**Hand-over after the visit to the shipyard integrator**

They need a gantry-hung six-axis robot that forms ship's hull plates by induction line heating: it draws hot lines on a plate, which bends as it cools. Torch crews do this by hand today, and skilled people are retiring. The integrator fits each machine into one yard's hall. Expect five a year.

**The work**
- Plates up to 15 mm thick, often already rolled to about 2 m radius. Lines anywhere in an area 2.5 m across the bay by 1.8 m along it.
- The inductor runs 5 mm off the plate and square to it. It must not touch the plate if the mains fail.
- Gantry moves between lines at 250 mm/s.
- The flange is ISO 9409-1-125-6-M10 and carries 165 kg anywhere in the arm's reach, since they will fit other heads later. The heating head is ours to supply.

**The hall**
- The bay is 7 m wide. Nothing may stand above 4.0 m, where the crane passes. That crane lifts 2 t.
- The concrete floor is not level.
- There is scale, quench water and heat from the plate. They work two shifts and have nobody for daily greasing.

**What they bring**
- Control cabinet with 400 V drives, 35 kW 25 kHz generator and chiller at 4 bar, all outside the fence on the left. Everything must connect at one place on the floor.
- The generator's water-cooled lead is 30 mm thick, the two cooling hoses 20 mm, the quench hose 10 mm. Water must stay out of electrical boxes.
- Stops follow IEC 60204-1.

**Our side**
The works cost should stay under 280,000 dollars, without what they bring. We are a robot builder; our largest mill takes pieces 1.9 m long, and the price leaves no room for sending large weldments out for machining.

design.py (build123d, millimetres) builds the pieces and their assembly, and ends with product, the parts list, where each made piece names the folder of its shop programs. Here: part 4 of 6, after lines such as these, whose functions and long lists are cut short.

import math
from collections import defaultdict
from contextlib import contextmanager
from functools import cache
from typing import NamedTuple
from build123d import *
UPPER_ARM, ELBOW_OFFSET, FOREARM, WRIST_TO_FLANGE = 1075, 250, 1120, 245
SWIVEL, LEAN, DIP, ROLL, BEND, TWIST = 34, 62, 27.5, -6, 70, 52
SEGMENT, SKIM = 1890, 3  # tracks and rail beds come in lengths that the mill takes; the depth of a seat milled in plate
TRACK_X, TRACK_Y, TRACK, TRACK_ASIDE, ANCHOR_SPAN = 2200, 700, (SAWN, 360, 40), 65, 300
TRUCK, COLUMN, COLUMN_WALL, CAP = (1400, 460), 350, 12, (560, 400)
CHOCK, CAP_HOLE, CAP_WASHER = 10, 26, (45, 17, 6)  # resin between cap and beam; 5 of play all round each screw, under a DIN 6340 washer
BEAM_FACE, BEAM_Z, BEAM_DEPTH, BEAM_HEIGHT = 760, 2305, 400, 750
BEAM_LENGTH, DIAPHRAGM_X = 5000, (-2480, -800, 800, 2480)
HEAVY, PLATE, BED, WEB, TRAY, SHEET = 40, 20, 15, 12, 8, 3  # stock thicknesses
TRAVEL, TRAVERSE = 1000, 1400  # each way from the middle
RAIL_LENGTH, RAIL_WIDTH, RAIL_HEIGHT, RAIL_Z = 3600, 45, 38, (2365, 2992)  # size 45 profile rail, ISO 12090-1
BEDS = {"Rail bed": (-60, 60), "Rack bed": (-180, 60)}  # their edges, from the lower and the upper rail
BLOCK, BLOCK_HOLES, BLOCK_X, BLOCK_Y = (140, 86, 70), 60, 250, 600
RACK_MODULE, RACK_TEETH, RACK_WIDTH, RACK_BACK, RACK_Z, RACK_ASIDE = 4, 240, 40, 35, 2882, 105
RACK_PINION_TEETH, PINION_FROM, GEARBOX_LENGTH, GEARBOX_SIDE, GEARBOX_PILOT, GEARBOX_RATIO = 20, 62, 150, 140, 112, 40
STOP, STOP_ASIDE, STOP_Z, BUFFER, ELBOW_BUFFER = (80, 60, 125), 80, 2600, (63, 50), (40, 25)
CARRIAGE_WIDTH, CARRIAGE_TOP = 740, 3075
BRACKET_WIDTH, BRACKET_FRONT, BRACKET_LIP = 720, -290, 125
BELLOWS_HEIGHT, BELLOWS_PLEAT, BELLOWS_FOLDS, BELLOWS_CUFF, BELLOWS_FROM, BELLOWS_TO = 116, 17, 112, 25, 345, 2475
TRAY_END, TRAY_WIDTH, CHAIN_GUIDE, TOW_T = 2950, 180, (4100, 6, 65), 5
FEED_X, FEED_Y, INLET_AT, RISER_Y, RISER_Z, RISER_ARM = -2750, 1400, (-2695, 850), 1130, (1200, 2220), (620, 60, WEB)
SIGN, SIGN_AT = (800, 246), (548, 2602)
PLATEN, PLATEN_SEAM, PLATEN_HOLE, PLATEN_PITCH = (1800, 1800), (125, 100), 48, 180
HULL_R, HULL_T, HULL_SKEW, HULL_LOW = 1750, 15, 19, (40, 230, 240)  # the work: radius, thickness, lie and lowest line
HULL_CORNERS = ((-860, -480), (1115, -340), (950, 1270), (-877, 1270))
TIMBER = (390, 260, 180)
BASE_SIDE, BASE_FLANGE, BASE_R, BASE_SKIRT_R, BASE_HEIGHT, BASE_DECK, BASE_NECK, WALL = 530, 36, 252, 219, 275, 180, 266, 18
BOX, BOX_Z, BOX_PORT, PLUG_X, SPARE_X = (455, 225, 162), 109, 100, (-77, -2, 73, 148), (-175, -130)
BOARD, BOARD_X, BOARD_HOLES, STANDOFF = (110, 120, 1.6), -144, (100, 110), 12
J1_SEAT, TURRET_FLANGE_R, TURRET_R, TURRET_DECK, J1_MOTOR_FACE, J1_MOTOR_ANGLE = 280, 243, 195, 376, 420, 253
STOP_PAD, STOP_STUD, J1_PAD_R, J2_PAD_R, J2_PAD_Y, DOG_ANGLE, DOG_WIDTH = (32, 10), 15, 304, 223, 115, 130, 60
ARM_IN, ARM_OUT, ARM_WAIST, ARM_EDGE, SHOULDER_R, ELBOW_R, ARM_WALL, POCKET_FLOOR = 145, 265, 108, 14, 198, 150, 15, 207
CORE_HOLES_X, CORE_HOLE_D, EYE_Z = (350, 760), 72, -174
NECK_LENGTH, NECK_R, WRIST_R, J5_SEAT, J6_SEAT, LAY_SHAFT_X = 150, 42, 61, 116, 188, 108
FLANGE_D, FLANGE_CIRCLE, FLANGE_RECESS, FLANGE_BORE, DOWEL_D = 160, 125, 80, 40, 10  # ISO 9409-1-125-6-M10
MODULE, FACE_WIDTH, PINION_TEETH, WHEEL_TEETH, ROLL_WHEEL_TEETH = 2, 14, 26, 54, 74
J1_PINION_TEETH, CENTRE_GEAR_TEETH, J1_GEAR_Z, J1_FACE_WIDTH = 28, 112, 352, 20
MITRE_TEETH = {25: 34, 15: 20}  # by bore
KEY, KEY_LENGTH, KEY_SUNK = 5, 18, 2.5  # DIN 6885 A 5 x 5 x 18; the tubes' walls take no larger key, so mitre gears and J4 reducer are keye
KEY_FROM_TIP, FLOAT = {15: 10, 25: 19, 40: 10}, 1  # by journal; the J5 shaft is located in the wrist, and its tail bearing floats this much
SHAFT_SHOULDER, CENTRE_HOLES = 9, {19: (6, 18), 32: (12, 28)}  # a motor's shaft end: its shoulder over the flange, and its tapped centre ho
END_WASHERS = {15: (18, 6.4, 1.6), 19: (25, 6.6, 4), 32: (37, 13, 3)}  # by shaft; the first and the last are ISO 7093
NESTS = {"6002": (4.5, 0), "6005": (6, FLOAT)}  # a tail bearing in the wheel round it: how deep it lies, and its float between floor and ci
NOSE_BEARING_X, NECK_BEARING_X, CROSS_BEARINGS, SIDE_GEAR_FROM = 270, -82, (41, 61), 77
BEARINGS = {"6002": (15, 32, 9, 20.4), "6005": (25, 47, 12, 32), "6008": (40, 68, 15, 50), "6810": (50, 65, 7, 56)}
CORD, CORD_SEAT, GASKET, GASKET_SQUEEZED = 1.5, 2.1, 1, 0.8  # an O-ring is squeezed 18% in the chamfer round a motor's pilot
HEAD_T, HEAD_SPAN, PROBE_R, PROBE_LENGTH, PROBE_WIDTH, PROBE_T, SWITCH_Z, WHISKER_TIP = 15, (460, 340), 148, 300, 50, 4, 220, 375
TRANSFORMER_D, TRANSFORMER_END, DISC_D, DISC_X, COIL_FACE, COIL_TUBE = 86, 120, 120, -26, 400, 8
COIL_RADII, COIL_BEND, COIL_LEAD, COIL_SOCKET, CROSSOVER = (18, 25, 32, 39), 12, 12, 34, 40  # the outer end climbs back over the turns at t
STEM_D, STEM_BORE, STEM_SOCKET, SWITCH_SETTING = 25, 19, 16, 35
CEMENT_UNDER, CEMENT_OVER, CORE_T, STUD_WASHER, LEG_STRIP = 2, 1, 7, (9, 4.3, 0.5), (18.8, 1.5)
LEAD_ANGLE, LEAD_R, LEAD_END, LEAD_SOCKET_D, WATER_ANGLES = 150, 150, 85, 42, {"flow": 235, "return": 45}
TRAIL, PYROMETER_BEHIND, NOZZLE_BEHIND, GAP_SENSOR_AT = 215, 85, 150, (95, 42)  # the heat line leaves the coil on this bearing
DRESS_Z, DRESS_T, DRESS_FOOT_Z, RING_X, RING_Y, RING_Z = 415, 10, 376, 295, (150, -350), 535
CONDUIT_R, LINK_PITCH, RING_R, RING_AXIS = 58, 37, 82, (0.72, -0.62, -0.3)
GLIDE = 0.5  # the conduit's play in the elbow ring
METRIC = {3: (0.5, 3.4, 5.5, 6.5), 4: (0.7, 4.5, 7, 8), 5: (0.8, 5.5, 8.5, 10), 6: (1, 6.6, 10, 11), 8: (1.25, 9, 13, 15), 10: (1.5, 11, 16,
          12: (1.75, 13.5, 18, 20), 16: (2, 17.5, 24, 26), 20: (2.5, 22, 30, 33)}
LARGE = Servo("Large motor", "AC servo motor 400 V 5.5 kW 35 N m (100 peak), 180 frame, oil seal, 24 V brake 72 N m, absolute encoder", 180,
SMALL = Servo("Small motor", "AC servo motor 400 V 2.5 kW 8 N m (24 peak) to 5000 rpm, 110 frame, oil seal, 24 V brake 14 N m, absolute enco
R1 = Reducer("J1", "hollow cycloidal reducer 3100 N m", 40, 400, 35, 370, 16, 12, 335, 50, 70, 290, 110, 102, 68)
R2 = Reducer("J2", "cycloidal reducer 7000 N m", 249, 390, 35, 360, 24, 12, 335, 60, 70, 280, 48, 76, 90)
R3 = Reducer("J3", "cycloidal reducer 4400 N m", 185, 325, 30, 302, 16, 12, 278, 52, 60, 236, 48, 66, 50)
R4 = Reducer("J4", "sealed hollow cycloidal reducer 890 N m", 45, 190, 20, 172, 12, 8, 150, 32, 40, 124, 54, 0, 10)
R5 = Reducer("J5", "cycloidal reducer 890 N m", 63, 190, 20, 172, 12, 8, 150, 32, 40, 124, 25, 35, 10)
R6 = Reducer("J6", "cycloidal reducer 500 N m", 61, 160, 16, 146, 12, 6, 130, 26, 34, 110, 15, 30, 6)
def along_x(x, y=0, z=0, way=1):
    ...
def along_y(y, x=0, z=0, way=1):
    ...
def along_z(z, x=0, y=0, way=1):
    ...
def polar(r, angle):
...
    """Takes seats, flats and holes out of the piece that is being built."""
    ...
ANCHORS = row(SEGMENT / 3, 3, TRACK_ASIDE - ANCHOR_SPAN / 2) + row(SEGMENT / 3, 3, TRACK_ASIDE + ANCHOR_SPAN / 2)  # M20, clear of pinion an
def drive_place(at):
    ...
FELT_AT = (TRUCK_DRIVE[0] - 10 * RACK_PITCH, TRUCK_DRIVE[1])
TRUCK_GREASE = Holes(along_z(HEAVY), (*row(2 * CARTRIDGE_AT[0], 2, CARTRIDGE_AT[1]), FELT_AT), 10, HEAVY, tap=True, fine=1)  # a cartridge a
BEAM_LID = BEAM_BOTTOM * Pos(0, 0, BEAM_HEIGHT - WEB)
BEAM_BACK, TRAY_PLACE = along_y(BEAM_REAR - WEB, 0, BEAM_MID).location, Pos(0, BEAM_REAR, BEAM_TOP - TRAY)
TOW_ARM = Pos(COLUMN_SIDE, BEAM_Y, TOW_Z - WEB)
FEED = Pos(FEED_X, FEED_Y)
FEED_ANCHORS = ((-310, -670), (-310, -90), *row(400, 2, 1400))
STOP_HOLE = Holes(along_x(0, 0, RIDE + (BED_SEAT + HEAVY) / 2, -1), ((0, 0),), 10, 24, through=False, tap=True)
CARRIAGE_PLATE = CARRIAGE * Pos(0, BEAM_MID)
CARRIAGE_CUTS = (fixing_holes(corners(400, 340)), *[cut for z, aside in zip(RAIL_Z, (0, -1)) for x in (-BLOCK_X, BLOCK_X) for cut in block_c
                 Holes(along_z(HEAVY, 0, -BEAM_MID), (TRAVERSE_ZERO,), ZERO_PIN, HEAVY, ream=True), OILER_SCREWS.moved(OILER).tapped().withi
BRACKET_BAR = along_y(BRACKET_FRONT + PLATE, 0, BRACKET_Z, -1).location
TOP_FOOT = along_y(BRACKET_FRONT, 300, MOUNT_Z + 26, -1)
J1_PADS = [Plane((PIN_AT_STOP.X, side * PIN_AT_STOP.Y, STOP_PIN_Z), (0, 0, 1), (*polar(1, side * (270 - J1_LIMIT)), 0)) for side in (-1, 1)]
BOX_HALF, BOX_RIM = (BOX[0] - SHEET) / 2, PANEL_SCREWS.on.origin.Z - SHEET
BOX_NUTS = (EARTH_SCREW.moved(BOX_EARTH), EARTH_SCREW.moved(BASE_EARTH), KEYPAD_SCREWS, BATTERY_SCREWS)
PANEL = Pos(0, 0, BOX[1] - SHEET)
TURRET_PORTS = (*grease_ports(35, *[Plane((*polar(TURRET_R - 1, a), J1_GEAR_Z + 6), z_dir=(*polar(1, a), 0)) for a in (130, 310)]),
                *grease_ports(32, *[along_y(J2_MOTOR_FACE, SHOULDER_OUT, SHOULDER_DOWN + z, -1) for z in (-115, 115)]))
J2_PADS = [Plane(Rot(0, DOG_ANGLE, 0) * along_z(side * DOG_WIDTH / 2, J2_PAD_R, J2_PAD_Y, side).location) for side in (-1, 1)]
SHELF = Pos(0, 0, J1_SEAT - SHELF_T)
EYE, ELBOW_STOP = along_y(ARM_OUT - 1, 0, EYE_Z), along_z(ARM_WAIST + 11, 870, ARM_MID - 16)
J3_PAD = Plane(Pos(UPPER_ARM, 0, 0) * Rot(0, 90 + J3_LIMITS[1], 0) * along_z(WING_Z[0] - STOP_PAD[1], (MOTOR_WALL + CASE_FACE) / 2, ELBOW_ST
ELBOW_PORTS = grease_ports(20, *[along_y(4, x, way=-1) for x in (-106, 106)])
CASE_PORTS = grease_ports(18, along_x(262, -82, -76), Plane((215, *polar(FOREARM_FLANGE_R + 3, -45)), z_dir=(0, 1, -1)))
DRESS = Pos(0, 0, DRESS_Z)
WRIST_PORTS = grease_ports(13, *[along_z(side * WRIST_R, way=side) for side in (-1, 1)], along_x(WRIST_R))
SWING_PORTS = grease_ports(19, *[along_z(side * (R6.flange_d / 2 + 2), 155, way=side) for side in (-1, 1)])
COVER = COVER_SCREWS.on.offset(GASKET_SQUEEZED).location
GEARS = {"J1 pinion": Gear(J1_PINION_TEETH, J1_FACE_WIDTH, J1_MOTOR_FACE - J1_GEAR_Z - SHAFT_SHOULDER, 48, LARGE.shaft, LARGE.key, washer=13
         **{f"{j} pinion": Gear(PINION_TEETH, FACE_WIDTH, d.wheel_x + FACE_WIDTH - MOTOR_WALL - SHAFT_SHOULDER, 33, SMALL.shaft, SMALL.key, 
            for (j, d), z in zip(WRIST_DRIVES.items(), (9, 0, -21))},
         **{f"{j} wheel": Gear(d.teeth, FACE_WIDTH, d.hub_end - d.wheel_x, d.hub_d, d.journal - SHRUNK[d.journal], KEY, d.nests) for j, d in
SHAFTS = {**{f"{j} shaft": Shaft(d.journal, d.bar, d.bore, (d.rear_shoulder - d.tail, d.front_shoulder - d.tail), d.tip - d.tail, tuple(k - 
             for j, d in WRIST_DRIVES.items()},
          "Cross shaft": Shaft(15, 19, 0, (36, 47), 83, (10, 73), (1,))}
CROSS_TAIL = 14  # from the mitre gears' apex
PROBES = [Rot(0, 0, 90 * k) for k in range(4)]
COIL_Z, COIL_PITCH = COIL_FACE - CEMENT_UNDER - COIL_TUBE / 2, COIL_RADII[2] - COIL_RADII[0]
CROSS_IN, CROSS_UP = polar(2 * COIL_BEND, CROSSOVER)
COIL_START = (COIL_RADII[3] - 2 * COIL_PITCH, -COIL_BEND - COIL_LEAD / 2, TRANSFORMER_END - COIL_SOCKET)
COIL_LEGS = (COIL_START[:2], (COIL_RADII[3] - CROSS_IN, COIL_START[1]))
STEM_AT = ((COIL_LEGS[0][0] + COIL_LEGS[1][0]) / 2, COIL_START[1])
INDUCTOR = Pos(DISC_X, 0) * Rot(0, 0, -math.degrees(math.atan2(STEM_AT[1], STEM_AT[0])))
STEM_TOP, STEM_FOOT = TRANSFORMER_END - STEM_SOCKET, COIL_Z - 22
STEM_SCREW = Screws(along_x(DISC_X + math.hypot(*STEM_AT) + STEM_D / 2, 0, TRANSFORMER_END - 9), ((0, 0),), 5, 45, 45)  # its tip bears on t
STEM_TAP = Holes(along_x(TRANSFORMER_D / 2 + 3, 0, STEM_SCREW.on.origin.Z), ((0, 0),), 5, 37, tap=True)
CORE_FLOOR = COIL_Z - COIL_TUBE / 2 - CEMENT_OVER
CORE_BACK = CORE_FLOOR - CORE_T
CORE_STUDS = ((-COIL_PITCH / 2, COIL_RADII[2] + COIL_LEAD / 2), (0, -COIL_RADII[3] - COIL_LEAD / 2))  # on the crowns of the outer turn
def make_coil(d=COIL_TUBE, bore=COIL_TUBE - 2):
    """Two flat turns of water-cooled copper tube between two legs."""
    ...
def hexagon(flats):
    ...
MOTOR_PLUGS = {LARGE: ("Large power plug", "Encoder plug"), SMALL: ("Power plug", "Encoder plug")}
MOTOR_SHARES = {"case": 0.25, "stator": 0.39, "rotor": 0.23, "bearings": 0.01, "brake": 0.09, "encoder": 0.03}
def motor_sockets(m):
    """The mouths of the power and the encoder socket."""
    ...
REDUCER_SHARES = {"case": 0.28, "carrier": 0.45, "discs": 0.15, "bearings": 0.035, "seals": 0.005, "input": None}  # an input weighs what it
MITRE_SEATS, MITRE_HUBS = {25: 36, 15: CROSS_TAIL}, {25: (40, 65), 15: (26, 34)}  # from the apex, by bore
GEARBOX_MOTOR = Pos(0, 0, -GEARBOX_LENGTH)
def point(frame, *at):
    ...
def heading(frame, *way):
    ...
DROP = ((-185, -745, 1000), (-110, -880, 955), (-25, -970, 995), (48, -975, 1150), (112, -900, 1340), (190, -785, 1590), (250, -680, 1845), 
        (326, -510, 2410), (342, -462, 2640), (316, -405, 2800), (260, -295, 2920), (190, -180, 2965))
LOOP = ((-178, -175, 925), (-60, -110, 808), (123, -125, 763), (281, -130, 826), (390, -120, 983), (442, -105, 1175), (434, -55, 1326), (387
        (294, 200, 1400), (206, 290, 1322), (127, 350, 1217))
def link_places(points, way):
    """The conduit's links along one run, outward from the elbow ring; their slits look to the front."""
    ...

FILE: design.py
DROP_LINKS, LOOP_LINKS = link_places(DROP, -1), link_places(LOOP, 1)
TOP_RING, HUNG_RING = [min(links, key=lambda p: (p.origin - Vector(at)).length).offset(8) for links, at in ((DROP_LINKS, DROP[-3]), (LOOP_LINKS, LOOP[-4]))]


@cache
def conduit_link():
    """A ball-and-socket shell, with the slit and notch through which the leads are pressed in."""
    r = CONDUIT_R
    outside = ((r - 1.5, -3), (r, 3), (r, 13), (r - 3, 20), (r - 9, 23), (r - 6, 34), (r - 6, 42))
    inside = ((r - 7.5, 42), (r - 7.5, 34), (r - 10.8, 22.2), (r - 4.2, 19), (r - 1.5, 12.7), (r - 1.5, 3), (r - 3, -3))
    with BuildPart() as part:
        turned(*outside, *inside)
        prism(outline((-8, -4), (8, -4), (8, 4), (2, 7), (2, 24), (8, 27), (8, 43), (-8, 43), (-8, 27), (-2, 24), (-2, 7), (-8, 4)), 0, r + 1, Plane.YZ, CUT)
    return part.part


@cache
def make_conduit(run):
    return Part([at.location * conduit_link().solid() for at in {"drop": DROP_LINKS, "loop": LOOP_LINKS}[run]])


def clip_ring(on, glides=False):
    """A split ring that closes on the crown of one link, or a smooth one with flared mouths through which the links glide."""
    r = CONDUIT_R
    half = ((r + GLIDE, 19), (r + 2, 23), (r + 6, 25)) if glides else ((r, 5), (r + 9, 6), (r + 9, 25))
    half += ((RING_R - 8, 25), (RING_R - 6, 14), (RING_R, 14))
    turned(*half, *[(x, -z) for x, z in half[::-1]], on=on)
    for side in (-1, 1):
        prism(oblong(side * (RING_R - 2) - 7, side * (RING_R - 2) + 7, -28, 28, 4), -11, 11, on)


def stem(d, start, end):
    sleeve(d, 0, 0, (end - start).length, Plane(start, z_dir=end - start))


def ring_rim(on, toward):
    way = toward - on.origin
    return on.origin + (way - on.z_dir * way.dot(on.z_dir)).normalized() * (RING_R - 3)


@cache
def make_conduit_clip(where):
    """The ring on a ball swivel and a foot."""
    on, screws = {"elbow": (Plane((0, 0, RING_Z - DRESS_Z - DRESS_T), Vector(RING_AXIS).cross(Vector(0, 0, 1)), RING_AXIS), RING_SCREWS),
                  "top": (Plane(TOP_FOOT.location.inverse() * TOP_RING.location), FOOT_SCREWS)}[where]
    ball = Vector(0, 0, 26)
    with BuildPart() as part:
        prism(belt((*screws.at[0], 12), (0, 0, 26), (*screws.at[1], 12), (0, 0, 26)), 0, screws.grip)
        turned((0, 0), (24, 0), (24, 22), (14, 38), (0, 38))
        stem(26, ball, ring_rim(on, ball))
        clip_ring(on, glides=where == "elbow")
        if where == "top":  # ribbed sleeve, and the three screws of the ring's lock
            sleeve(2 * RING_R - 20, 2 * CONDUIT_R + 18, -62, -20, on)
            for k in range(24):
                prism(Rot(0, 0, 15 * k) * oblong(RING_R - 12, RING_R - 6.5, -3, 3), -62, -14, on)
            for y, _ in row(16, 3):
                sleeve(12, 5, RING_R, RING_R + 8, Plane(on.location * along_x(0, y).location))
        machine(screws.clear())
    return part.part


EYE_AT = EYE.offset(23).location
EYE_POINT = (ARM * EYE_AT).position
HANG_WAY = (ring_rim(HUNG_RING, EYE_POINT) - EYE_POINT)
HANG = Plane(EYE_POINT, heading(ARM, 0, 1, 0).cross(HANG_WAY), HANG_WAY)  # down the balancer's rope
HANG_LENGTH, BALANCER_R, BALANCER_Z = HANG_WAY.length, 92, 185


@cache
def make_hanging_clip():
    with BuildPart() as part:
        clip_ring(Plane(HANG.location.inverse() * HUNG_RING.location))
        turned((0, 4), (20, 0), (20, -28), (40, -32), (40, -48), (0, -48), on=along_z(HANG_LENGTH))
        with Locations(Pos(0, 0, HANG_LENGTH - 64) * Rot(0, 90, 0)):
            Torus(18, 4)
    return part.part


def open_hook(z, r, wire):
    """Its mouth looks along +x; the spring latch is left off."""
    with Locations(Pos(0, 0, z) * Rot(90, 0, 0)):
        Torus(r, wire)
    prism(oblong(0, 2 * r, -2 * wire, 2 * wire), z - 8, z + 8, mode=CUT)


@cache
def make_balancer_part(which):
    with BuildPart() as part:
        if which == "case":
            drum = along_y(0, 0, BALANCER_Z).rotated((0, 0, 25))
            turned((0, -62), (28, -62, 4), (32, -52), (BALANCER_R - 14, -44, 20), (BALANCER_R - 4, -8), (BALANCER_R, -8), (BALANCER_R, 8), (BALANCER_R - 4, 8),
                   (BALANCER_R - 14, 44, 20), (32, 52), (28, 72, 4), (0, 72), on=drum)
            sleeve(11, 5, 70, 76, drum)  # axle screw
            worm = Plane(drum.location * along_y(0, 27, 58).location)  # sets the spring
            sleeve(20, 0, -24, 24, worm)
            prism(hexagon(13), -34, 34, worm)
            prism(discs(16, *ring(2 * BALANCER_R - 6, 4, 55)), -13, 13, drum)  # lugs and screws of the cover
            prism(discs(9, *ring(2 * BALANCER_R - 2, 4, 55)), 0, 18, drum)
            turned((0, 50), (9, 50), (9, 82), (26, 86), (30, 120), (18, BALANCER_Z + 80), (16, BALANCER_Z + 112), (0, BALANCER_Z + 112))
            open_hook(29.4, 22, 5)
        else:  # rope, stop and snap hook
            hook = HANG_LENGTH - 94.1
            turned((0, BALANCER_Z + 112), (10, BALANCER_Z + 112), (10, BALANCER_Z + 128), (2.5, BALANCER_Z + 130), (2.5, hook - 50), (8, hook - 46), (8, hook - 20), (0, hook - 20))
            open_hook(hook, 21, 4.8)
    return part.part


# ---------------------------------------------------------------- bought parts of the head
WATER_Z, TERMINAL_R = TRANSFORMER_END - 24, TRANSFORMER_D / 2 + 16


@cache
def make_transformer():
    r = TRANSFORMER_D / 2
    with BuildPart() as part:
        turned((0, HEAD_T), (r, HEAD_T), (r, WATER_Z - 18), (r + 3, WATER_Z - 16), (r + 3, TRANSFORMER_END, 5), (0, TRANSFORMER_END))
        for x, y in TRANSFORMER_SCREWS.at[:2]:
            prism(belt((0, 0, 16), (x, y, 11)), HEAD_T, HEAD_T + TRANSFORMER_SCREWS.grip)
        # The heating lead hangs from a socket on an arm, whose own two screws take its pull.
        prism(belt(*[(*at, 9) for at in TRANSFORMER_SCREWS.at[2:]]), HEAD_T, HEAD_T + TRANSFORMER_SCREWS.grip)
        prism(Rot(0, 0, LEAD_ANGLE) * oblong(0, LEAD_R, -16, 16), HEAD_T, HEAD_T + 32)
        turned((0, HEAD_T), (LEAD_SOCKET_D / 2, HEAD_T), (LEAD_SOCKET_D / 2, LEAD_END, 3), (0, LEAD_END), on=along_z(0, *polar(LEAD_R, LEAD_ANGLE)))
        for angle in WATER_ANGLES.values():
            sleeve(26, 0, 0, TERMINAL_R, along_x(0, 0, WATER_Z).rotated((0, 0, angle)))
        prism(INDUCTOR * discs(STEM_D + 0.1, STEM_AT), STEM_TOP, TRANSFORMER_END, mode=CUT)
        prism(INDUCTOR * discs(COIL_TUBE, *COIL_LEGS), COIL_START[2], TRANSFORMER_END, mode=CUT)
        for leg, angle in zip(COIL_LEGS, WATER_ANGLES.values()):  # water ways from the nipples to the coil's legs
            top, nipple = point(INDUCTOR, *leg, COIL_START[2] - 10), Vector(*polar(r - 6, angle), WATER_Z)
            prism(INDUCTOR * discs(COIL_TUBE - 1, leg), top.Z - 4, COIL_START[2], mode=CUT)
            sleeve(6.5, 0, 0, (nipple - top).length, Plane(top, z_dir=nipple - top), CUT)
            sleeve(10, 0, r - 9, TERMINAL_R, along_x(0, 0, WATER_Z).rotated((0, 0, angle)), CUT)
        machine(TRANSFORMER_SCREWS.clear(), STEM_TAP)
    return part.part


def core_window():
    """Passes the legs and the outer end's way back to them."""
    return belt((*STEM_AT, 11), (COIL_RADII[3] - CROSS_IN / 2, COIL_LEAD / 2 + 3, 15))


@cache
def make_flux_core():
    rim = COIL_FACE - CEMENT_UNDER
    with BuildPart() as part:
        turned((0, CORE_BACK), (DISC_D / 2 - 9, CORE_BACK), (DISC_D / 2, COIL_FACE - 6), (DISC_D / 2, rim), (52, rim), (50, CORE_FLOOR), (0, CORE_FLOOR))
        prism(core_window(), CORE_BACK, CORE_FLOOR, mode=CUT)
        prism(discs(METRIC[4][1], *CORE_STUDS), CORE_BACK, CORE_FLOOR, mode=CUT)
    return part.part


@cache
def make_core_stud():  # brazed to the coil by its saddle; the core is clamped on it between two mica washers
    with BuildPart() as part:
        turned((0, CORE_BACK - 5), (2, CORE_BACK - 5), (2, CORE_FLOOR + STUD_WASHER[2]), (3.5, CORE_FLOOR + STUD_WASHER[2]), (3.5, COIL_Z - 2.5), (0, COIL_Z - 2.5))
        sleeve(COIL_TUBE + 0.1, 0, -5, 5, along_x(0, 0, COIL_Z), CUT)
    return part.part


@cache
def make_core_nut():  # ISO 4032 M4
    with BuildPart() as part:
        prism(hexagon(7), 0, 3.2)
        sleeve(4, 0, 0, 3.2, mode=CUT)
    return part.part


@cache
def make_heat_barrier():
    """Alumina cement, cast round the turns, which key it: it faces the plate, and leads the core's heat to the water at about 7 W/K."""
    rim = COIL_FACE - CEMENT_UNDER
    with BuildPart() as part:
        prism(core_window(), STEM_FOOT, CORE_FLOOR)
        fillet(part.faces().sort_by(Axis.Z)[0].edges(), 5)
        turned((0, CORE_FLOOR), (50, CORE_FLOOR), (52, rim), (DISC_D / 2, rim), (DISC_D / 2, COIL_FACE), (0, COIL_FACE))
        turned((0, CORE_BACK), (STEM_D / 2 + 4, CORE_BACK), (STEM_D / 2 + 3, STEM_FOOT - 6), (STEM_D / 2 + 0.02, STEM_FOOT - 6), (STEM_D / 2 + 0.02, STEM_FOOT), (0, STEM_FOOT), on=along_z(0, *STEM_AT))
        add(make_coil(COIL_TUBE + 0.1, 0), mode=CUT)
        prism(discs(STUD_WASHER[0], *CORE_STUDS), CORE_FLOOR, COIL_Z - 2.5, mode=CUT)
    return part.part


@cache
def make_leg_strip():  # between the coil's legs
    with BuildPart() as part:
        prism(centred(LEG_STRIP[1], LEG_STRIP[0]), 0, STEM_FOOT - STEM_TOP)
    return part.part


HOSE_EYE_Z, HOSE_CLIP_WIDTH = 20, 20


@cache
def make_hose_clip():  # ends the return hose's loop round J6
    half, d = HOSE_CLIP_WIDTH / 2, LINES["return"]
    with BuildPart() as part:
        prism(centred(HOSE_CLIP_WIDTH, 64, 5), 0, HOSE_CLIP_SCREWS.grip)
        prism(outline((-16, 0), (16, 0), (16, HOSE_EYE_Z + 16, 12), (-16, HOSE_EYE_Z + 16, 12)), -half, half, Plane.YZ)
        sleeve(d, 0, -half, half, along_x(0, 0, HOSE_EYE_Z), CUT)
        machine(HOSE_CLIP_SCREWS.clear().within(HOSE_CLIP))
    return part.part


@cache
def make_whisker_switch():
    x = PROBE_R + PROBE_T
    with BuildPart() as part:
        prism(oblong(-20, 20, SWITCH_Z - 40, SWITCH_Z + 40, 5), 0, SWITCH_SCREWS.grip, along_x(x))
        turned((0, SWITCH_Z - 62), (12, SWITCH_Z - 62), (14, SWITCH_Z - 40), (4, SWITCH_Z - 39), (4, SWITCH_Z + 39), (11, SWITCH_Z + 40), (10, SWITCH_Z + 56), (4, SWITCH_Z + 62),
               (3.5, WHISKER_TIP - 50), (2, WHISKER_TIP - 46), (2, WHISKER_TIP), (0, WHISKER_TIP), on=along_z(0, x + 17))
        prism(oblong(-18, 18, SWITCH_Z - 22, SWITCH_Z + 22, 4), 0, SWITCH_SCREWS.grip + 3, along_x(x))  # lid
        prism(discs(5, *corners(26, 34, 0, SWITCH_Z)), 0, SWITCH_SCREWS.grip + 4.5, along_x(x))
        machine(SWITCH_SCREWS.clear())
    return part.part


@cache
def make_quench_nozzle():
    with BuildPart() as part:
        turned((3, -22), (6, -22), (6, -8), (11, -8), (11, 0), (8, 0), (8, HEAD_T), (4, HEAD_T + 2), (4, 290), (2, 305), (1, 305), (3, 288))
    return part.part


@cache
def make_sensor(reach):
    with BuildPart() as part:
        turned((0, -26), (12, -26), (12, 0), (8, 0), (8, HEAD_T), (6.5, HEAD_T + 2), (6.5, reach), (0, reach))
    return part.part


# ---------------------------------------------------------------- the work and what it lies on
@cache
def make_platen():
    holes = [(x, y) for x, _ in row(PLATEN_PITCH, PLATEN[0] // PLATEN_PITCH - 1) for y, _ in row(PLATEN_PITCH, PLATEN[1] // PLATEN_PITCH - 1)]
    with BuildPart() as part:
        prism(centred(PLATEN[0] - 30, PLATEN[1] - 6), 0, PLATE)
        prism(discs(PLATEN_HOLE, *holes), 0, PLATE, mode=CUT)
    return part.part


HULL = Pos(*HULL_LOW) * Rot(0, 0, HULL_SKEW)


@cache
def make_hull_plate():
    with BuildPart() as part:
        sleeve(2 * (HULL_R + HULL_T), 2 * HULL_R, -1600, 1600, along_y(0, 0, HULL_R))
        prism(outline(*[tuple(point(HULL.inverse(), *at))[:2] for at in HULL_CORNERS]), -HULL_T - 1, HULL_R / 2, mode=Mode.INTERSECT)
    return part.part


@cache
def make_timber_block():
    with BuildPart() as part:
        prism(centred(*TIMBER[:2]), 0, TIMBER[2])
    return part.part


WEDGES = {"Steep wedge": (27, 2), "Flat wedge": (19, 1)}  # slope, and the blocks under it


def wedge_height(name):
    """Where the plate touches it."""
    slope, blocks = WEDGES[name]
    return HULL_LOW[2] + HULL_R - polar(HULL_R + HULL_T, slope)[0] - PLATE - blocks * TIMBER[2]


def wedge_section(name):
    half, rise = wedge_half(name), math.tan(math.radians(WEDGES[name][0]))
    return [(x, z) for x, order in ((-half, -1), (TIMBER[0] - half, 1)) for z in (0, wedge_height(name) + x * rise)[::order]]


@cache
def make_wedge(name):
    with BuildPart() as part:
        prism(outline(*wedge_section(name)), -TIMBER[1] / 2, TIMBER[1] / 2, Plane.XZ)
    return part.part


def wedge_half(name):
    """From its toe, 10 high, to where the plate touches it."""
    return (wedge_height(name) - 10) / math.tan(math.radians(WEDGES[name][0]))


# ---------------------------------------------------------------- assembly, step by step
places, bodies, joins, steps = defaultdict(list), defaultdict(list), [], [[]]
X, Y, Z, BACK_X, BACK_Y, DOWN = (1, 0, 0), (0, 1, 0), (0, 0, 1), (-1, 0, 0), (0, -1, 0), (0, 0, -1)


def numbers(vector):
    return [round(v, 6) for v in vector]


def comes(frame, way, travel):
    return {"from": numbers(heading(frame, *way)), "travel": travel}


def comes_by(frame, *moves):
    return {"path": [numbers(point(frame, *move) - frame.position) for move in moves]}


def copy(piece, body, at):
    places[piece].append(at)
    bodies[body].append(f"{piece}-{len(places[piece])}")
    return bodies[body][-1]


def put(piece, body, at, way=None, **joined):
    """One copy, from above unless a way is given, with its joins to what is there."""
    name = copy(piece, body, at)
    steps[-1].append({"put": [name], **((way or comes(at, Z, 120)) if steps[-1] else {})})
    joins.extend([name, other, kind] for kind, others in joined.items() for other in ([others] if isinstance(others, str) else others))
    return name


def put_unit(way, *parts):
    names = [copy(*part) for part in parts]
    steps[-1].append({"put": names, **(way if steps[-1] else {})})
    return names


@contextmanager
def aside(name, way):
    steps.append([])
    yield
    group = {"group": name, "steps": steps.pop()}
    steps[-1].extend([group, {"put": ["@" + name], **way}])


def screw(screws, body, frame, *onward):
    top, piece = frame * screws.on.offset(screws.grip).location, f"{'Washer screw' if screws.washer else 'Screw'} M{screws.d}x{screws.length}"
    way = comes_by(top, (0, 0, screws.length + 3), *onward) if onward else comes(top, Z, screws.length + 3)
    return put_unit(way, *[(piece, body, top * Pos(*at)) for at in screws.at])


def dowel(pins, body, frame, into):
    for at in pins.at:
        seat = frame * pins.on.location * Pos(*at, -pins.sunk)
        put(f"Dowel {pins.d}x{pins.length}" if pins.d != DOWEL_D else "Dowel", body, seat, comes(seat, Z, pins.length), press=into)


def screw_round(screws, body, frame, *onward):
    """Screws that stand round a link go in one by one."""
    for at in screws.at:
        screw(screws._replace(at=(at,)), body, frame, *onward)


def press_nuts(screws, body, frame, sheet):
    for at in screws.at:
        seat = frame * screws.on.location * along_z(-SHEET, *at, -1).location
        put(f"Press nut M{screws.d}", body, seat, comes(seat, Z, 12), press=sheet)


def earth(body, at):
    put("Earth lug", body, at, comes(at, Z, 15))
    screw(EARTH_SCREW, body, at)


def grease_plugs(ports, body, frame):
    for port in ports:
        seat = frame * port.on.offset(-0.5).location
        put("Grease plug", body, seat, comes(seat, Z, 12))


def stop_pads(seats, body, frame):
    for seat in seats:
        put("Stop pad", body, frame * seat.location, comes(frame * seat.location, Z, STOP_STUD + 3))


def bearing(size, at, way, inner_body, shaft, outer_body, housing):
    inner, outer = put_unit(way, (f"Bearing {size} inner", inner_body, at), (f"Bearing {size} outer", outer_body, at))
    joins.extend([name, seat, "press"] for name, seat in ((inner, shaft), (outer, housing)) if seat)


def key(body, shaft, at, d, z, *onward):
    put("Key", body, at * Pos(d / 2 - KEY_SUNK, 0, z), comes_by(at, (4, 0, 0), *onward) if onward else comes(at, X, 8), press=shaft)


def end_screw(body, at, shaft, d=END_SCREW.d, length=END_SCREW.length, onward=()):
    """A washer and a screw in a shaft's end."""
    put(f"End washer {shaft}", body, at, comes_by(at, (0, 0, 5), *onward) if onward else comes(at, Z, 30))
    screw(END_SCREW._replace(d=d, length=length, grip=END_WASHERS[shaft][2]), body, at, *onward)


def meshed(wheel_turn, wheel_teeth, direction, teeth):
    """The turn of a gear that stands in that direction from a wheel, so that their teeth mesh."""
    return direction + 180 + 180 / teeth + (direction - wheel_turn) * wheel_teeth / teeth


motors, plugs = {}, {}

def motor(axis, m, body, at, turn=0, pinion=None, into=None, sockets=0, outlet=0):
    """A motor with its pinion bolted on, or with its shaft in a gearbox's input."""
    rotor, case = at * Rot(0, 0, turn), at * Rot(0, 0, sockets)
    parts = [(f"{m.name} {which}", *((f"{axis} rotor", rotor) if which == "rotor" else (body, case))) for which in MOTOR_SHARES]
    if axis.startswith("J"):
        put(f"O-ring {m.pilot:.0f}", body, at * Pos(0, 0, 0.4 * CORD), comes(at, DOWN, 20))
        with aside(f"{axis} motor", comes(at, DOWN, 330)):
            names = put_unit({}, *parts)
            if pinion in GEARS:
                seat = rotor * Pos(0, 0, SHAFT_SHOULDER + GEARS[pinion].length)
                put(pinion, f"{axis} rotor", seat * along_z(0, way=-1).location, comes(at, Z, 90))
                end_screw(f"{axis} rotor", seat * Pos(0, 0, -GEARS[pinion].washer), m.shaft, CENTRE_HOLES[m.shaft][0], PINION_SCREWS[axis])
            else:
                put(pinion, f"{axis} rotor", places[f"{axis} reducer case"][0], comes(at, Z, 90))
                screw(INPUT_SCREW, f"{axis} rotor", rotor)
    else:
        names = put_unit(comes(at, DOWN, 330), *parts)
        joins.append([names[2], into, "press"])  # in the gearbox's clamp hub
    screw_round(motor_screws(m), body, at)
    plugs[axis] = [case * along_x(*mouth).location * Rot(0, 0, outlet) for mouth in motor_sockets(m)]
    for plug, seat in zip(MOTOR_PLUGS[m], plugs[axis]):
        put(plug, body, seat, comes(seat, Z, 14), press=names[0])  # held by its coupling nut
    motors[axis] = (m, body, case, names)


OUTPUT_FACES = {R1: BASE * R1_OUT.location, R2: ARM * R2_OUT.location, R3: ARM * R3_OUT.location,
                R4: WRIST * R4_OUT.location, R5: SWING * R5_OUT.location, R6: HEAD * R6_OUT.location}


def reducer(r, at, way, housing, output, driven, turn=0):
    carrier = (output, OUTPUT_FACES[r] * Pos(0, 0, -r.out))
    owners = {"carrier": carrier, "discs": carrier, "input": (driven, at * Rot(0, 0, turn))}
    parts = [which for which in REDUCER_SHARES if which != "input" or r not in (R2, R3)]  # their input pinions come loose, and go in with the motors
    put_unit(way, *[(f"{r.name} reducer {which}", *owners.get(which, (housing, at))) for which in parts])


def anchor(piece, top, holes, plate):
    """The resin that bonds an anchor in the floor also fills its hole in the plate, so that it takes shear without slip."""
    joins.extend([name, plate, "glue"] for name in put_unit(comes(top, Z, 60), *[(piece, "floor", top * Pos(*at)) for at in holes]))


def guide(at, fixed, moving, spread, screws):
    rail = put("Rail", fixed, at, comes(at, Z, 150))
    screw(screws, fixed, at)
    put("Rail strip", fixed, at, glue=rail)
    for side in (-1, 1):
        put("Guide block", moving, at * Pos(side * spread, 0) * Rot(0, 0, 90 + 90 * side), comes(at, (side, 0, 0), RAIL_LENGTH / 2 - spread + BLOCK[0]))


def end_stops(at, body, beds, reach):
    for turn, bed in zip((180, 0), beds):
        stop = at * Rot(0, 0, turn) * Pos(reach + BUFFER[1], 0)
        put("End stop", body, stop, weld=bed)


def line_clamp(name, body, at):
    clamp = put(name, body, at, comes(at, Z, 60))
    joins.extend([tube, clamp, "press"] for tube in put_unit(comes(at, Z, 60), *[("Clamp sleeve", body, at * Pos(*hole)) for hole in CLAMPS[name].screws.at]))
    screw(CLAMPS[name].screws, body, at)


def buffers(body):
    for stop in places["End stop"][-2:]:
        put("Buffer", body, stop * STOP_HOLE.on.location)


def rack(at, body, beds, screws):
    dowel(RACK_DOWEL, body, at, beds[0])
    put("Rack", body, at)
    screw(screws, body, at)


def rack_drive(axis, body, at, **turns):
    names = put_unit(comes(at, DOWN, 150), ("Gearbox case", body, at), ("Gearbox pinion", f"{axis} pinion", at * Rot(0, 0, 180 / RACK_PINION_TEETH)), ("Gearbox input", f"{axis} rotor", at))
    screw(GEARBOX_SCREWS, body, at)
    motor(axis, SMALL, body, at * GEARBOX_MOTOR, into=names[2], **turns)


# Tracks and columns
anchored = []
for side, track in zip(("left", "right"), TRACKS):
    lengths = [put("Track", "floor", track * Pos(*at)) for at in row(SEGMENT, 2)]
    anchored += lengths
    for length, at in zip(lengths, places["Track"][-2:]):
        anchor("Floor anchor", at * Pos(0, 0, SKIM), ANCHORS, length)
    end_stops(track * Pos(0, -STOP_ASIDE, SKIM), "floor", lengths, TRUCK[0] / 2 + TRAVEL)
    buffers("floor")
    guide(track, "floor", "bridge", BLOCK_Y, RAIL_SCREWS)
    rack(track * Pos(0, RACK_ASIDE), "floor", lengths, RACK_SCREWS)
    truck = track * Pos(0, 0, RIDE)
    foot = truck * Pos(BEAM_Y - TRACK_Y, 0, HEAVY)
    with aside(f"{side} leg", comes(truck, Z, 200)):
        sole = put("Truck", "bridge", truck)
        post = put("Column", "bridge", foot, weld=sole)
        put("Column gusset", "bridge", foot * Plane((-COLUMN / 2, -PLATE / 2, 0), BACK_X, Y).location, comes(foot, BACK_X, 100), weld=(sole, post))
        put("Column cap", "bridge", foot * Pos(0, 0, COLUMN_LENGTH) * Rot(0, 0, -90), weld=post)
        if side == "left":
            put("Tow arm", "bridge", TOW_ARM, comes(WORLD, BACK_X, 100), weld=post)
            for z in RISER_Z:
                put("Riser arm", "bridge", along_y(RISER_Y - CHAIN_LOW - WEB, COLUMN_SIDE, z).location, comes(WORLD, BACK_X, 100), weld=post)
        for at in TRUCK_GREASE.at[:2]:
            put("Grease elbow", "bridge", truck * along_z(0, *at, -1).location * Rot(0, 0, 180 * (at[0] > 0)))
        felt = truck * along_z(0, *FELT_AT, -1).location
        put_unit(comes(felt, Z, 40), ("Felt axle", "bridge", felt), ("Felt pinion", f"{side} felt pinion", felt * Rot(0, 0, 180 / RACK_PINION_TEETH)))
    for x in (-BLOCK_Y, BLOCK_Y):
        screw(BLOCK_SCREWS, "bridge", track * Pos(x, 0))
    rack_drive(f"{side} travel", "bridge", truck * drive_place(TRUCK_DRIVE), outlet=180)
    for at in TRUCK_GREASE.at:
        put("Grease cartridge", "bridge", truck * Pos(*at, HEAVY), comes(truck, Z, 20))
    put("Stop button", "bridge", foot * BUTTON_SCREWS.on.location)
    screw(BUTTON_SCREWS, "bridge", foot)

# The feed from the floor to the bridge
anchored.append(put("Feed plate", "floor", FEED))
anchor("Plate anchor", FEED * Pos(0, 0, TRAY), FEED_ANCHORS, anchored[-1])
put("Inlet box", "floor", INLET)
screw(INLET_SCREWS, "floor", INLET)
put("Coupling block", "floor", COUPLING)
screw(CLAMPS["Hose clamp"].screws, "floor", COUPLING)
put_unit(comes_by(WORLD, (0, 0, 40), (0, 200, 0)), ("Travel chain", "floor", TRAVEL_CHAIN.place), *[("Travel bracket", *end) for end in zip(("floor", "bridge"), TRAVEL_CHAIN.ends)])
for end in zip(("floor", "bridge"), TRAVEL_CHAIN.ends):
    screw(TRAVEL_COMB.screws, *end, (0, 0, 150), (0, 700, 0))
for at in RISER_CLAMPS:
    line_clamp("Riser clamp", "bridge", at)
earth("bridge", BRIDGE_EARTH)

# Beam
with aside("beam", comes(WORLD, Z, 300)):
    front = put("Beam front", "bridge", BEAM_FRONT * Pos(0, BEAM_MID, -PLATE))
    bottom = put("Beam bottom", "bridge", BEAM_BOTTOM, comes(WORLD, Y, 100), weld=front)
    top = put("Beam top", "bridge", BEAM_LID, comes(WORLD, Y, 100), weld=front)
    for x in DIAPHRAGM_X:
        put("Diaphragm", "bridge", BEAM_BOTTOM * along_x(x - WEB / 2, 0, (BEAM_HEIGHT + PLATE - WEB) / 2).location, comes(WORLD, Y, 400), weld=(front, bottom, top))
    rear = put("Beam back", "bridge", BEAM_BACK, comes(WORLD, Y, 100), weld=(bottom, top))
    tray = put("Chain tray", "bridge", TRAY_PLACE, comes(WORLD, Z, 100), weld=rear)
    for side, under in ((-1, (top, tray)), (1, tray)):
        put("Chain guide", "bridge", TRAVERSE_CHAIN.place * Pos(TRAY_END - CHAIN_GUIDE[0] / 2, side * (TRAVERSE_COMB.width / 2 + CHAIN_GUIDE[1])), weld=under)
    end_stops(BEAM_FRONT * Pos(0, STOP_Z), "bridge", (front, front), CARRIAGE_WIDTH / 2 + TRAVERSE)
    frames = [put("Bellows frame", "bridge", BEAM_FRONT * Pos(side * (BELLOWS_TO - BELLOWS_CUFF / 2), z) * Rot(0, 0, turn) * along_x(-WEB / 2).location, comes(BEAM_FRONT, Z, 100), weld=front)
              for z, turn in zip(RAIL_Z, (0, 180)) for side in (1, -1)]
for k, x in enumerate((-TRACK_X, TRACK_X), 1):
    seat = Pos(x, BEAM_Y, BEAM_Z)
    screw(CAP_JACKS, "bridge", seat)
    put("Cap chock", "bridge", seat * Pos(0, 0, -CHOCK), {"in_place": "poured"}, glue=f"Column cap-{k}")
    for at in CAP_SCREWS.at:
        put("Cap washer", "bridge", seat * CAP_SCREWS.on.offset(CHOCK + PLATE).location * Pos(*at), comes_by(WORLD, (0, 0, -10), (at[0] / 3, 0, 0)))
    screw_round(CAP_SCREWS, "bridge", seat, (0, 0, 50))
buffers("bridge")
for bed, z in zip(BEDS, RAIL_Z):
    lengths = [put(bed, "bridge", BEAM_SEAT * Pos(*at), glue=front) for at in row(SEGMENT, 2, z)]
    guide(BEAM_SEAT * Pos(0, z), "bridge", "carriage", BLOCK_X, BED_RAIL_SCREWS)
rack(BEAM_SEAT * Pos(0, RACK_Z), "bridge", lengths, BED_RACK_SCREWS)
put("Name plate", "bridge", BEAM_FRONT * Pos(*SIGN_AT))
screw(SIGN_SCREWS, "bridge", BEAM_FRONT * Pos(*SIGN_AT))
line_clamp("Tray clamp", "bridge", TRAY_CLAMP)
for at in BEAM_CLAMPS:
    line_clamp("Beam clamp", "bridge", at)

# Carriage
with aside("carriage frame", comes(CARRIAGE, Z, 500)):
    back = put("Carriage plate", "carriage", CARRIAGE_PLATE)
    shelf = put("Mounting plate", "carriage", Pos(0, 0, BRACKET_Z), comes(CARRIAGE, Z, 100), weld=back)
    sides = [put("Bracket side", "carriage", along_x(x, 0, BRACKET_Z).location, comes(WORLD, (x, 0, 0), 100), weld=(back, shelf)) for x in (-BRACKET_WIDTH / 2, BRACKET_WIDTH / 2 - PLATE)]
    put("Bracket front", "carriage", BRACKET_BAR, weld=(shelf, *sides))
    put("Carriage roof", "carriage", ROOF, weld=back)
for z in RAIL_Z:
    for x in (-BLOCK_X, BLOCK_X):
        screw(BLOCK_SCREWS, "carriage", BEAM_SEAT * Pos(x, z))
rack_drive("traverse", "carriage", CARRIAGE * drive_place(CARRIAGE_DRIVE), sockets=0)
for frame, (z, turn) in zip(frames, [(z, turn) for z in RAIL_Z for turn in (0, 180)]):
    put("Bellows", "carriage", BEAM_FRONT * Pos(0, z) * Rot(0, 0, turn), comes(Rot(0, 0, turn), X, 2200), glue=(back, frame))  # by hook-and-loop tape
put("Junction box", "carriage", ROOF * Pos(0, 0, PLATE))
screw(JUNCTION_SCREWS, "carriage", ROOF)
earth("carriage", ROOF * ROOF_EARTH)
earth("carriage", MOUNT_EARTH)
line_clamp("Hose clamp", "carriage", HOSE_CLAMP)
put_unit(comes(WORLD, Z, 400), ("Cable chain", "bridge", TRAVERSE_CHAIN.place), *[("Chain bracket", *end) for end in zip(("bridge", "carriage"), TRAVERSE_CHAIN.ends)])
screw(TRAVERSE_COMB.screws, "bridge", TRAVERSE_CHAIN.ends[0])
put("Tow bracket", "carriage", TRAVERSE_CHAIN.ends[1])
for screws in (TOW_FOOT_SCREWS, TOW_SCREWS):
    screw(screws, "carriage", TRAVERSE_CHAIN.ends[1])
dowel(BASE_DOWELS, "carriage", BASE, shelf)
with aside("lubricator bracket", comes(OILER, X, 60)):
    press_nuts(LUBRICATOR_SCREWS, "carriage", OILER, put("Lubricator bracket", "carriage", OILER))
screw(OILER_SCREWS, "carriage", OILER)
put("Lubricator", "carriage", OILER * LUBRICATOR_SCREWS.on.location)
screw(LUBRICATOR_SCREWS, "carriage", OILER, (100, 0, 0), (0, 0, 200))

# J1; here and at every joint, flange sealant closes the bolted faces round the grease
with aside("swivel", comes(BASE, Z, 300)):
    turret = put("Turret", "turret", TURRET)
    grease_plugs(TURRET_PORTS, "turret", TURRET)
    put("Tube seal", "turret", TURRET * Pos(0, 0, TURRET_DECK + 4), comes(TURRET, DOWN, 130), press=turret)
    reducer(R1, TURRET * R1_CASE.location, comes(TURRET, DOWN, 130), "turret", "carriage", "J1 centre gear")
    screw(case_screws(R1), "turret", TURRET * R1_CASE.location)
    put("Harness shelf", "turret", TURRET * SHELF, comes(TURRET, DOWN, 100))
    screw(SHELF_SCREWS, "turret", TURRET)
    with aside("pin holder", comes(TURRET, DOWN, 100)):
        put("Stop pin", "turret", TURRET * STOP_PIN.location, press=put("Pin holder", "turret", TURRET))
    screw(HOLDER_SCREWS, "turret", TURRET)
    base = put("Base", "carriage", BASE, comes(BASE, DOWN, 100))
    stop_pads(J1_PADS, "carriage", BASE)
    screw(OUTPUT_SCREWS[R1], "carriage", OUTPUT_FACES[R1])
    put("Cable tube", "carriage", BASE * Pos(0, 0, BASE_DECK - 6), comes(BASE, DOWN, 420), press=base)
screw_round(BASE_SCREWS, "carriage", BASE)
motor("J1", LARGE, "turret", TURRET * M1.location, meshed(0, CENTRE_GEAR_TEETH, -J1_MOTOR_ANGLE, J1_PINION_TEETH), "J1 pinion", sockets=180, outlet=180)

# J2 and upper arm
reducer(R2, TURRET * R2_CASE.location, comes(TURRET, Y, 130), "turret", "upper arm", "J2 rotor")
screw(case_screws(R2), "turret", TURRET * R2_CASE.location)
motor("J2", LARGE, "turret", TURRET * M2.location, pinion="J2 reducer input", sockets=180)
with aside("upper arm", comes(ARM, Y, 150)):
    arm = put("Upper arm", "upper arm", ARM)
    for x in CORE_HOLES_X:
        put("Core plug", "upper arm", ARM * along_y(ARM_IN + 13, x, way=-1).location, press=arm)
    put("Elbow buffer", "upper arm", ARM * ELBOW_STOP.location)
    stop_pads((*J2_PADS, J3_PAD), "upper arm", ARM)
screw(OUTPUT_SCREWS[R2], "upper arm", ARM * R2_OUT.location)

# J3
with aside("elbow", comes(ELBOW, BACK_Y, 150)):
    elbow, (round_at, diamond_at) = put("Elbow housing", "forearm", ELBOW), CASE_DOWELS.at
    dowel(CASE_DOWELS._replace(at=(round_at,)), "forearm", FORE, elbow)
    diamond = FORE * CASE_DOWELS.on.location * Plane((*diamond_at, -CASE_DOWELS.sunk), Vector(round_at) - Vector(diamond_at), Z).location
    put("Diamond pin", "forearm", diamond, comes(diamond, Z, CASE_DOWELS.length), press=elbow)  # its lands stand square to the line of the pins
    grease_plugs(ELBOW_PORTS, "forearm", ELBOW)
    reducer(R3, ELBOW * R3_CASE.location, comes(ELBOW, Y, 150), "forearm", "upper arm", "J3 rotor")
    screw(case_screws(R3), "forearm", ELBOW * R3_CASE.location)
screw(OUTPUT_SCREWS[R3], "upper arm", ARM * R3_OUT.location)
motor("J3", LARGE, "forearm", ELBOW * M3.location, pinion="J3 reducer input", sockets=90)

# Gear case with the three nested shafts, each running in the wheel of the one round it.
# The J6 shaft's tail bearing is clamped on the shaft and shut in the J5 wheel, so both shafts are located by the bearing in the wrist's neck and grow alike.
with aside("wrist drive", comes(FORE, X, 200)):
    housing, housing_body, size, seat_x, way = put("Gear case", "forearm", FORE), "forearm", "6008", NOSE_BEARING_X, X
    for axis, drive in WRIST_DRIVES.items():
        body, tail = f"{axis} shaft", FORE * along_x(drive.tail).location
        bearing(size, FORE * along_x(seat_x).location, comes(FORE, way, 100), body, f"{body}-1", housing_body, housing)
        if size in NESTS:
            put(f"Circlip {BEARINGS[size][1]}", housing_body, FORE * along_x(seat_x - NESTS[size][1], way=-1).location, snap=housing)
        shaft = put(body, body, tail, comes(FORE, X, 1000))
        if size in NESTS:
            put(f"Spacer ring {drive.journal}", body, FORE * along_x(drive.hub_end).location, comes(FORE, BACK_X, 100))
        key(body, shaft, tail, drive.journal, SHAFTS[body].keys[0], (0, 0, -100))
        housing = put(f"{axis} wheel", body, FORE * along_x(drive.wheel_x).location, comes(FORE, BACK_X, 120), press=shaft)
        if SHAFTS[body].groove:
            put("Snap ring", body, tail * along_z(SHAFTS[body].groove, way=-1).location, snap=shaft)
        if drive.nests:
            housing_body, size, seat_x, way = body, drive.nests, drive.wheel_x + NESTS[drive.nests][0], BACK_X
        else:
            end_screw(body, FORE * along_x(drive.wheel_x, way=-1).location, drive.journal)
    key("J4 shaft", "J4 shaft-1", places["J4 shaft"][0], SHAFTS["J4 shaft"].journal, SHAFTS["J4 shaft"].keys[1])
    put("Bush", "J5 shaft", FORE * along_x(WRIST_DRIVES["J5"].tip).location, press="J5 shaft-1")
screw(CASE_SCREWS, "forearm", FORE)
grease_plugs(CASE_PORTS, "forearm", FORE)
for axis, drive in WRIST_DRIVES.items():
    motor(axis, SMALL, "forearm", FORE * drive.motor.location, meshed(0, drive.teeth, drive.angle, PINION_TEETH), f"{axis} pinion", sockets=180 if axis == "J4" else 90)
dowel(FOREARM_DOWEL, "forearm", FORE, "Gear case-1")
put("Forearm", "forearm", FORE, comes(FORE, X, 820))
screw_round(FOREARM_SCREWS, "forearm", FORE)

# J4; the shaft's keyed tip slides in the reducer's input, and its shoulder stands clear of it, since the aluminium forearm grows and shrinks more than the shaft
with aside("wrist housing", comes(WRIST, X, 250)):
    wrist = put("Wrist housing", "wrist", WRIST)
    bearing("6005", WRIST * along_x(NECK_BEARING_X).location, comes(WRIST, BACK_X, 100), "J5 shaft", None, "wrist", wrist)  # slides onto its journal
    put("Circlip 47", "wrist", WRIST * along_x(NECK_BEARING_X, way=-1).location, snap=wrist)
    reducer(R4, FORE * R4_CASE.location, comes(WRIST, BACK_X, 40), "forearm", "wrist", "J4 shaft")
    screw(OUTPUT_SCREWS[R4], "wrist", WRIST * R4_OUT.location)
screw_round(case_screws(R4), "forearm", FORE * R4_CASE.location)

# Mitre gears at the wrist centre; a gear's turn follows from the one it meshes with.
APEX = FORE * along_x(FOREARM, way=-1).location
J5_TURN, CROSS_TURN = 180 / MITRE_TEETH[25] + ROLL, 180 / MITRE_TEETH[15] + ROLL
LAY_TURN = meshed(CROSS_TURN - BEND, WHEEL_TEETH, 0, WHEEL_TEETH)
J6_TURN = 180 / MITRE_TEETH[15] - LAY_TURN
for axis, spacer in (("J5", "Mitre spacer"), ("J6", "Mitre shim")):
    body, bore, key_z = f"{axis} shaft", WRIST_DRIVES[axis].journal, FOREARM - WRIST_DRIVES[axis].keys[1]
    put(spacer, body, APEX * Pos(0, 0, MITRE_HUBS[bore][1]), comes_by(WRIST, (MITRE_HUBS[bore][1] - 5, 0, 0), (0, 170, 0)))
    key(body, f"{body}-1", APEX, bore, key_z, (0, 0, -key_z), (170, 0, 0))
    put(f"Mitre gear {MITRE_TEETH[bore]}", body, APEX, comes_by(WRIST, (MITRE_HUBS[bore][1] - 12, 0, 0), (0, 170, 0)))
    if SHAFTS[body].thread:
        put("Ring nut", body, APEX * Pos(0, 0, MITRE_SEATS[bore]), comes_by(WRIST, (MITRE_SEATS[bore], 0, 0), (0, 170, 0)))
    else:  # the key reaches this screw through the front grease port
        end_screw(body, FORE * along_x(FOREARM - MITRE_SEATS[bore]).location, bore, onward=((170, 0, 0),))
grease_plugs(WRIST_PORTS, "wrist", WRIST)


def cross_shaft(body, frame, turn, housing_body, housing, way):
    """A mitre gear inside, a shaft in two bearings, and the place for a spur wheel outside."""
    at, shaft = frame * along_y(0, way=-1).location * Rot(0, 0, turn), f"Cross shaft-{len(places['Cross shaft']) + 1}"
    outer_face = CROSS_BEARINGS[1] + BEARINGS["6002"][2]
    put(f"Mitre gear {MITRE_TEETH[15]}", body, at, way, press=shaft)
    with aside(body, comes(at, Z, 110)):
        put("Cross shaft", body, at * Pos(0, 0, CROSS_TAIL))
        for z, side in zip(CROSS_BEARINGS, (DOWN, Z)):
            bearing("6002", at * Pos(0, 0, z), comes(at, side, 50), body, shaft, housing_body, housing)
        for z, side in ((MITRE_HUBS[15][1], DOWN), (outer_face, Z)):
            put("Cross spacer", body, at * Pos(0, 0, z), comes(at, side, 40))
        for z in SHAFTS["Cross shaft"].keys:
            key(body, shaft, at, 15, CROSS_TAIL + z)
    put("Circlip 32", housing_body, at * Pos(0, 0, outer_face), snap=housing)
    return body, at * Pos(0, 0, SIDE_GEAR_FROM), shaft


swing = put("Swing body", "swing", SWING, comes_by(SWING, (0, -13.5, 0), (200, 0, 0)))
bearing("6810", WRIST * along_y(-65, way=-1).location, comes(WRIST, BACK_Y, 50), "wrist", wrist, "swing", swing)
side_train = [cross_shaft("J6 cross shaft", WRIST, CROSS_TURN, "wrist", wrist, comes_by(WRIST, (18, 0, 0), (0, 170, 0)))]


def mitre_reducer(r, at, housing, output, turn, apex):
    """A reducer with the mitre gear on its input shaft."""
    body, shaft, gear = f"{r.name} input", f"{r.name} reducer input-1", at * Rot(0, 0, turn) * Pos(0, 0, -apex)
    with aside(f"{r.name} reducer", comes(at, Z, 120)):
        reducer(r, at, {}, housing, output, body, turn)
        key(body, shaft, gear, r.input_d, MITRE_SEATS[r.input_d] + KEY_FROM_TIP[r.input_d])
        put(f"Mitre gear {MITRE_TEETH[r.input_d]}", body, gear, comes(at, DOWN, 40), press=shaft)
    screw(case_screws(r), housing, at)


# J5 and J6
mitre_reducer(R5, WRIST * R5_CASE.location, "wrist", "swing", J5_TURN, J5_SEAT)
dowel(LUG_DOWELS, "swing", SWING, swing)
put("Swing cheek", "swing", SWING, comes(SWING, Y, 50))
screw(OUTPUT_SCREWS[R5], "swing", SWING * R5_OUT.location)
screw(LUG_SCREWS, "swing", SWING)
side_train.append(cross_shaft("J6 lay shaft", SWING * Pos(LAY_SHAFT_X, 0), LAY_TURN, "swing", swing, comes_by(SWING, (120, 0, 0))))
for body, at, shaft in side_train:
    put("J6 wheel", body, at, press=shaft)  # drawn on by the thread in the shaft's end, so that the bearings take no force
    end_screw(body, at * Pos(0, 0, GEARS["J6 wheel"].length), 15)

put("Side gasket", "swing", SWING * COVER_SCREWS.on.location)
put("Side cover", "swing", SWING * COVER)
screw(COVER_SCREWS, "swing", SWING)
line_clamp("Wrist clamp", "swing", SWING * WRIST_CLAMP)
grease_plugs(SWING_PORTS, "swing", SWING)
mitre_reducer(R6, SWING * R6_CASE.location, "swing", "flange", J6_TURN, J6_SEAT - LAY_SHAFT_X)
flange = put("Tool flange", "flange", HEAD)
screw(OUTPUT_SCREWS[R6], "flange", HEAD * R6_OUT.location)
put("Dowel", "flange", HEAD * Pos(*DOWEL_AT[0], -12), press=flange)

# Heating head
with aside("head frame", comes(HEAD, Z, 60)):
    plate = put("Head plate", "flange", HEAD)
    put("Centring plug", "flange", HEAD, comes(HEAD, DOWN, 40), press=plate)
    put("Sensor splitter", "flange", HEAD * SPLITTER_SCREWS.on.location)
    screw(SPLITTER_SCREWS, "flange", HEAD)
    earth("flange", HEAD * HEAD_EARTH)
    put("Quench nozzle", "flange", HEAD * Pos(*NOZZLE_AT), comes(HEAD, DOWN, 330))
    put("Pyrometer", "flange", HEAD * Pos(*PYROMETER_AT), comes(HEAD, DOWN, 100))
    put("Gap sensor", "flange", HEAD * Pos(*GAP_SENSOR_AT), comes(HEAD, DOWN, 100))
    put("Hose clip", "flange", HEAD * HOSE_CLIP)
    screw(HOSE_CLIP_SCREWS, "flange", HEAD)
screw(TOOL_SCREWS, "flange", HEAD)
for k, turn in enumerate(PROBES):
    probe = HEAD * turn
    with aside(f"probe bracket {k + 1}", comes(HEAD, Z, 60)):
        bracket = put("Probe bracket", "flange", probe)
        put("Probe rib", "flange", probe * along_y(PROBE_T / 2, PROBE_R, HEAD_T, -1).location, comes(probe, BACK_X, 30), weld=bracket)
    screw(PROBE_SCREWS, "flange", probe)
    put("Whisker switch", "flange", probe, comes(probe, X, 50))
    screw(SWITCH_SCREWS, "flange", probe)
    for at in SWITCH_SCREWS.at:
        put("Lock nut", "flange", probe * SWITCH_SCREWS.on.location * along_z(-PROBE_T, *at, -1).location, comes(probe, BACK_X, 15))
transformer = put("Transformer", "flange", HEAD)
screw(TRANSFORMER_SCREWS, "flange", HEAD)
with aside("inductor", comes(HEAD, Z, 60)):
    disc, stem_top = HEAD * INDUCTOR, HEAD * INDUCTOR * Pos(*STEM_AT, STEM_TOP)
    coil = put("Coil", "flange", disc, crimp=transformer)  # in the sealed collets of the transformer's terminals, which can be undone
    for at in CORE_STUDS:
        put("Core stud", "flange", disc * Pos(*at), comes(HEAD, DOWN, 20), solder=coil)  # silver braze
    put_unit(comes(HEAD, DOWN, 20), *[("Mica washer", "flange", disc * Pos(*at, CORE_FLOOR)) for at in CORE_STUDS])
    core = put("Flux core", "flange", disc, comes(HEAD, DOWN, 330))
    for piece, z in (("Mica washer", CORE_BACK), ("Core nut", CORE_BACK - STUD_WASHER[2])):
        put_unit(comes(HEAD, DOWN, 20), *[(piece, "flange", disc * along_z(z, *at, -1).location) for at in CORE_STUDS])
    put("Leg strip", "flange", stem_top, comes(HEAD, DOWN, 330), glue=coil)
    tube = put("Coil stem", "flange", stem_top, comes(HEAD, DOWN, 330))
    put("Heat barrier", "flange", disc, {"in_place": "poured"}, glue=(coil, core, tube))
screw(STEM_SCREW, "flange", HEAD)

# Connector box, guard and harness clamps
box = BASE * BOX_BACK.location
with aside("connector box", comes(box, Z, 100)):
    shell = put("Connector box", "carriage", box)
    for screws in BOX_NUTS:
        press_nuts(screws, "carriage", box, shell)
    roofs = [put("Connector roof", "carriage", box * Rot(0, 0, turn) * along_y(BOX[2] / 2, way=-1).location, comes(box * Rot(0, 0, turn), Y, 30), weld=shell) for turn in (0, 180)]
    with aside("connector frame", comes(box, Z, 60)):
        press_nuts(PANEL_SCREWS, "carriage", box, put("Connector frame", "carriage", box * Pos(0, 0, BOX_RIM), weld=(shell, *roofs)))
    for lug in (BOX_EARTH, BASE_EARTH):
        earth("carriage", box * lug)
    for at in BOARD_SCREWS.at:
        put("Standoff", "carriage", box * Pos(BOARD_X + at[0], at[1]), comes(box, DOWN, 30), press=shell)
    put("Brake board", "carriage", box * BOARD_SCREWS.on.location, comes_by(box, (0, 0, 10), (100, 0, 0), (0, 0, 250)))
    screw(BOARD_SCREWS, "carriage", box)
    for piece, screws in (("Brake keypad", KEYPAD_SCREWS), ("Backup battery", BATTERY_SCREWS)):
        put(piece, "carriage", box * screws.on.location)
        screw(screws, "carriage", box)
screw(BOX_SCREWS, "carriage", box)
put("Cable grommet", "carriage", box, comes(box, Z, 250), press=base)
put("Panel gasket", "carriage", box * PANEL_SCREWS.on.location, glue="Connector frame-1")
with aside("connector panel", comes(box, Z, 250)):
    panel = put("Connector panel", "carriage", box * PANEL)
    for x in PLUG_X:
        press_nuts(SOCKET_SCREWS, "carriage", box * Pos(x, 0, BOX[1]), panel)
screw(PANEL_SCREWS, "carriage", box)
screw(SPARE_SCREWS, "carriage", box)
for x in PLUG_X:
    socket = put("Socket", "carriage", box * Pos(x, 0, BOX[1]))
    screw(SOCKET_SCREWS, "carriage", box * Pos(x, 0, BOX[1]))
    put("Plug", "carriage", box * Pos(x, 0, BOX[1]), press=socket)  # held by its locking lever
put("Clamp plate", "forearm", ELBOW * ELBOW_PAD)
screw(CLAMP_SCREWS, "forearm", ELBOW * ELBOW_PAD)
for body, at in (*[("turret", TURRET * at) for at in SHELF_CLAMPS], *[("upper arm", ARM * at) for at in ARM_CLAMPS], ("forearm", ELBOW * ELBOW_CLAMP)):
    put("Harness clamp", body, at)
    screw(CLAMP_SCREWS if body == "upper arm" else SHELF_CLAMP_SCREWS, body, at)
put("Motor guard", "turret", TURRET * GUARD.location, comes(TURRET, BACK_Y, 220))
screw(GUARD_SCREWS, "turret", TURRET * GUARD.location)

# Dress pack
put("Dress post", "forearm", ELBOW * DRESS_SCREWS.on.location)
with aside("dress plate", comes(ELBOW, Z, 120)):
    deck = put("Dress plate", "forearm", ELBOW * DRESS)
    for y, angle in ((30, 45), (-55, -58)):
        put("Dress rib", "forearm", ELBOW * DRESS * Pos(164, y) * Rot(0, 0, angle) * along_y(-TRAY / 2).location, comes(ELBOW, DOWN, 50), weld=deck)
screw(DRESS_SCREWS, "forearm", ELBOW)
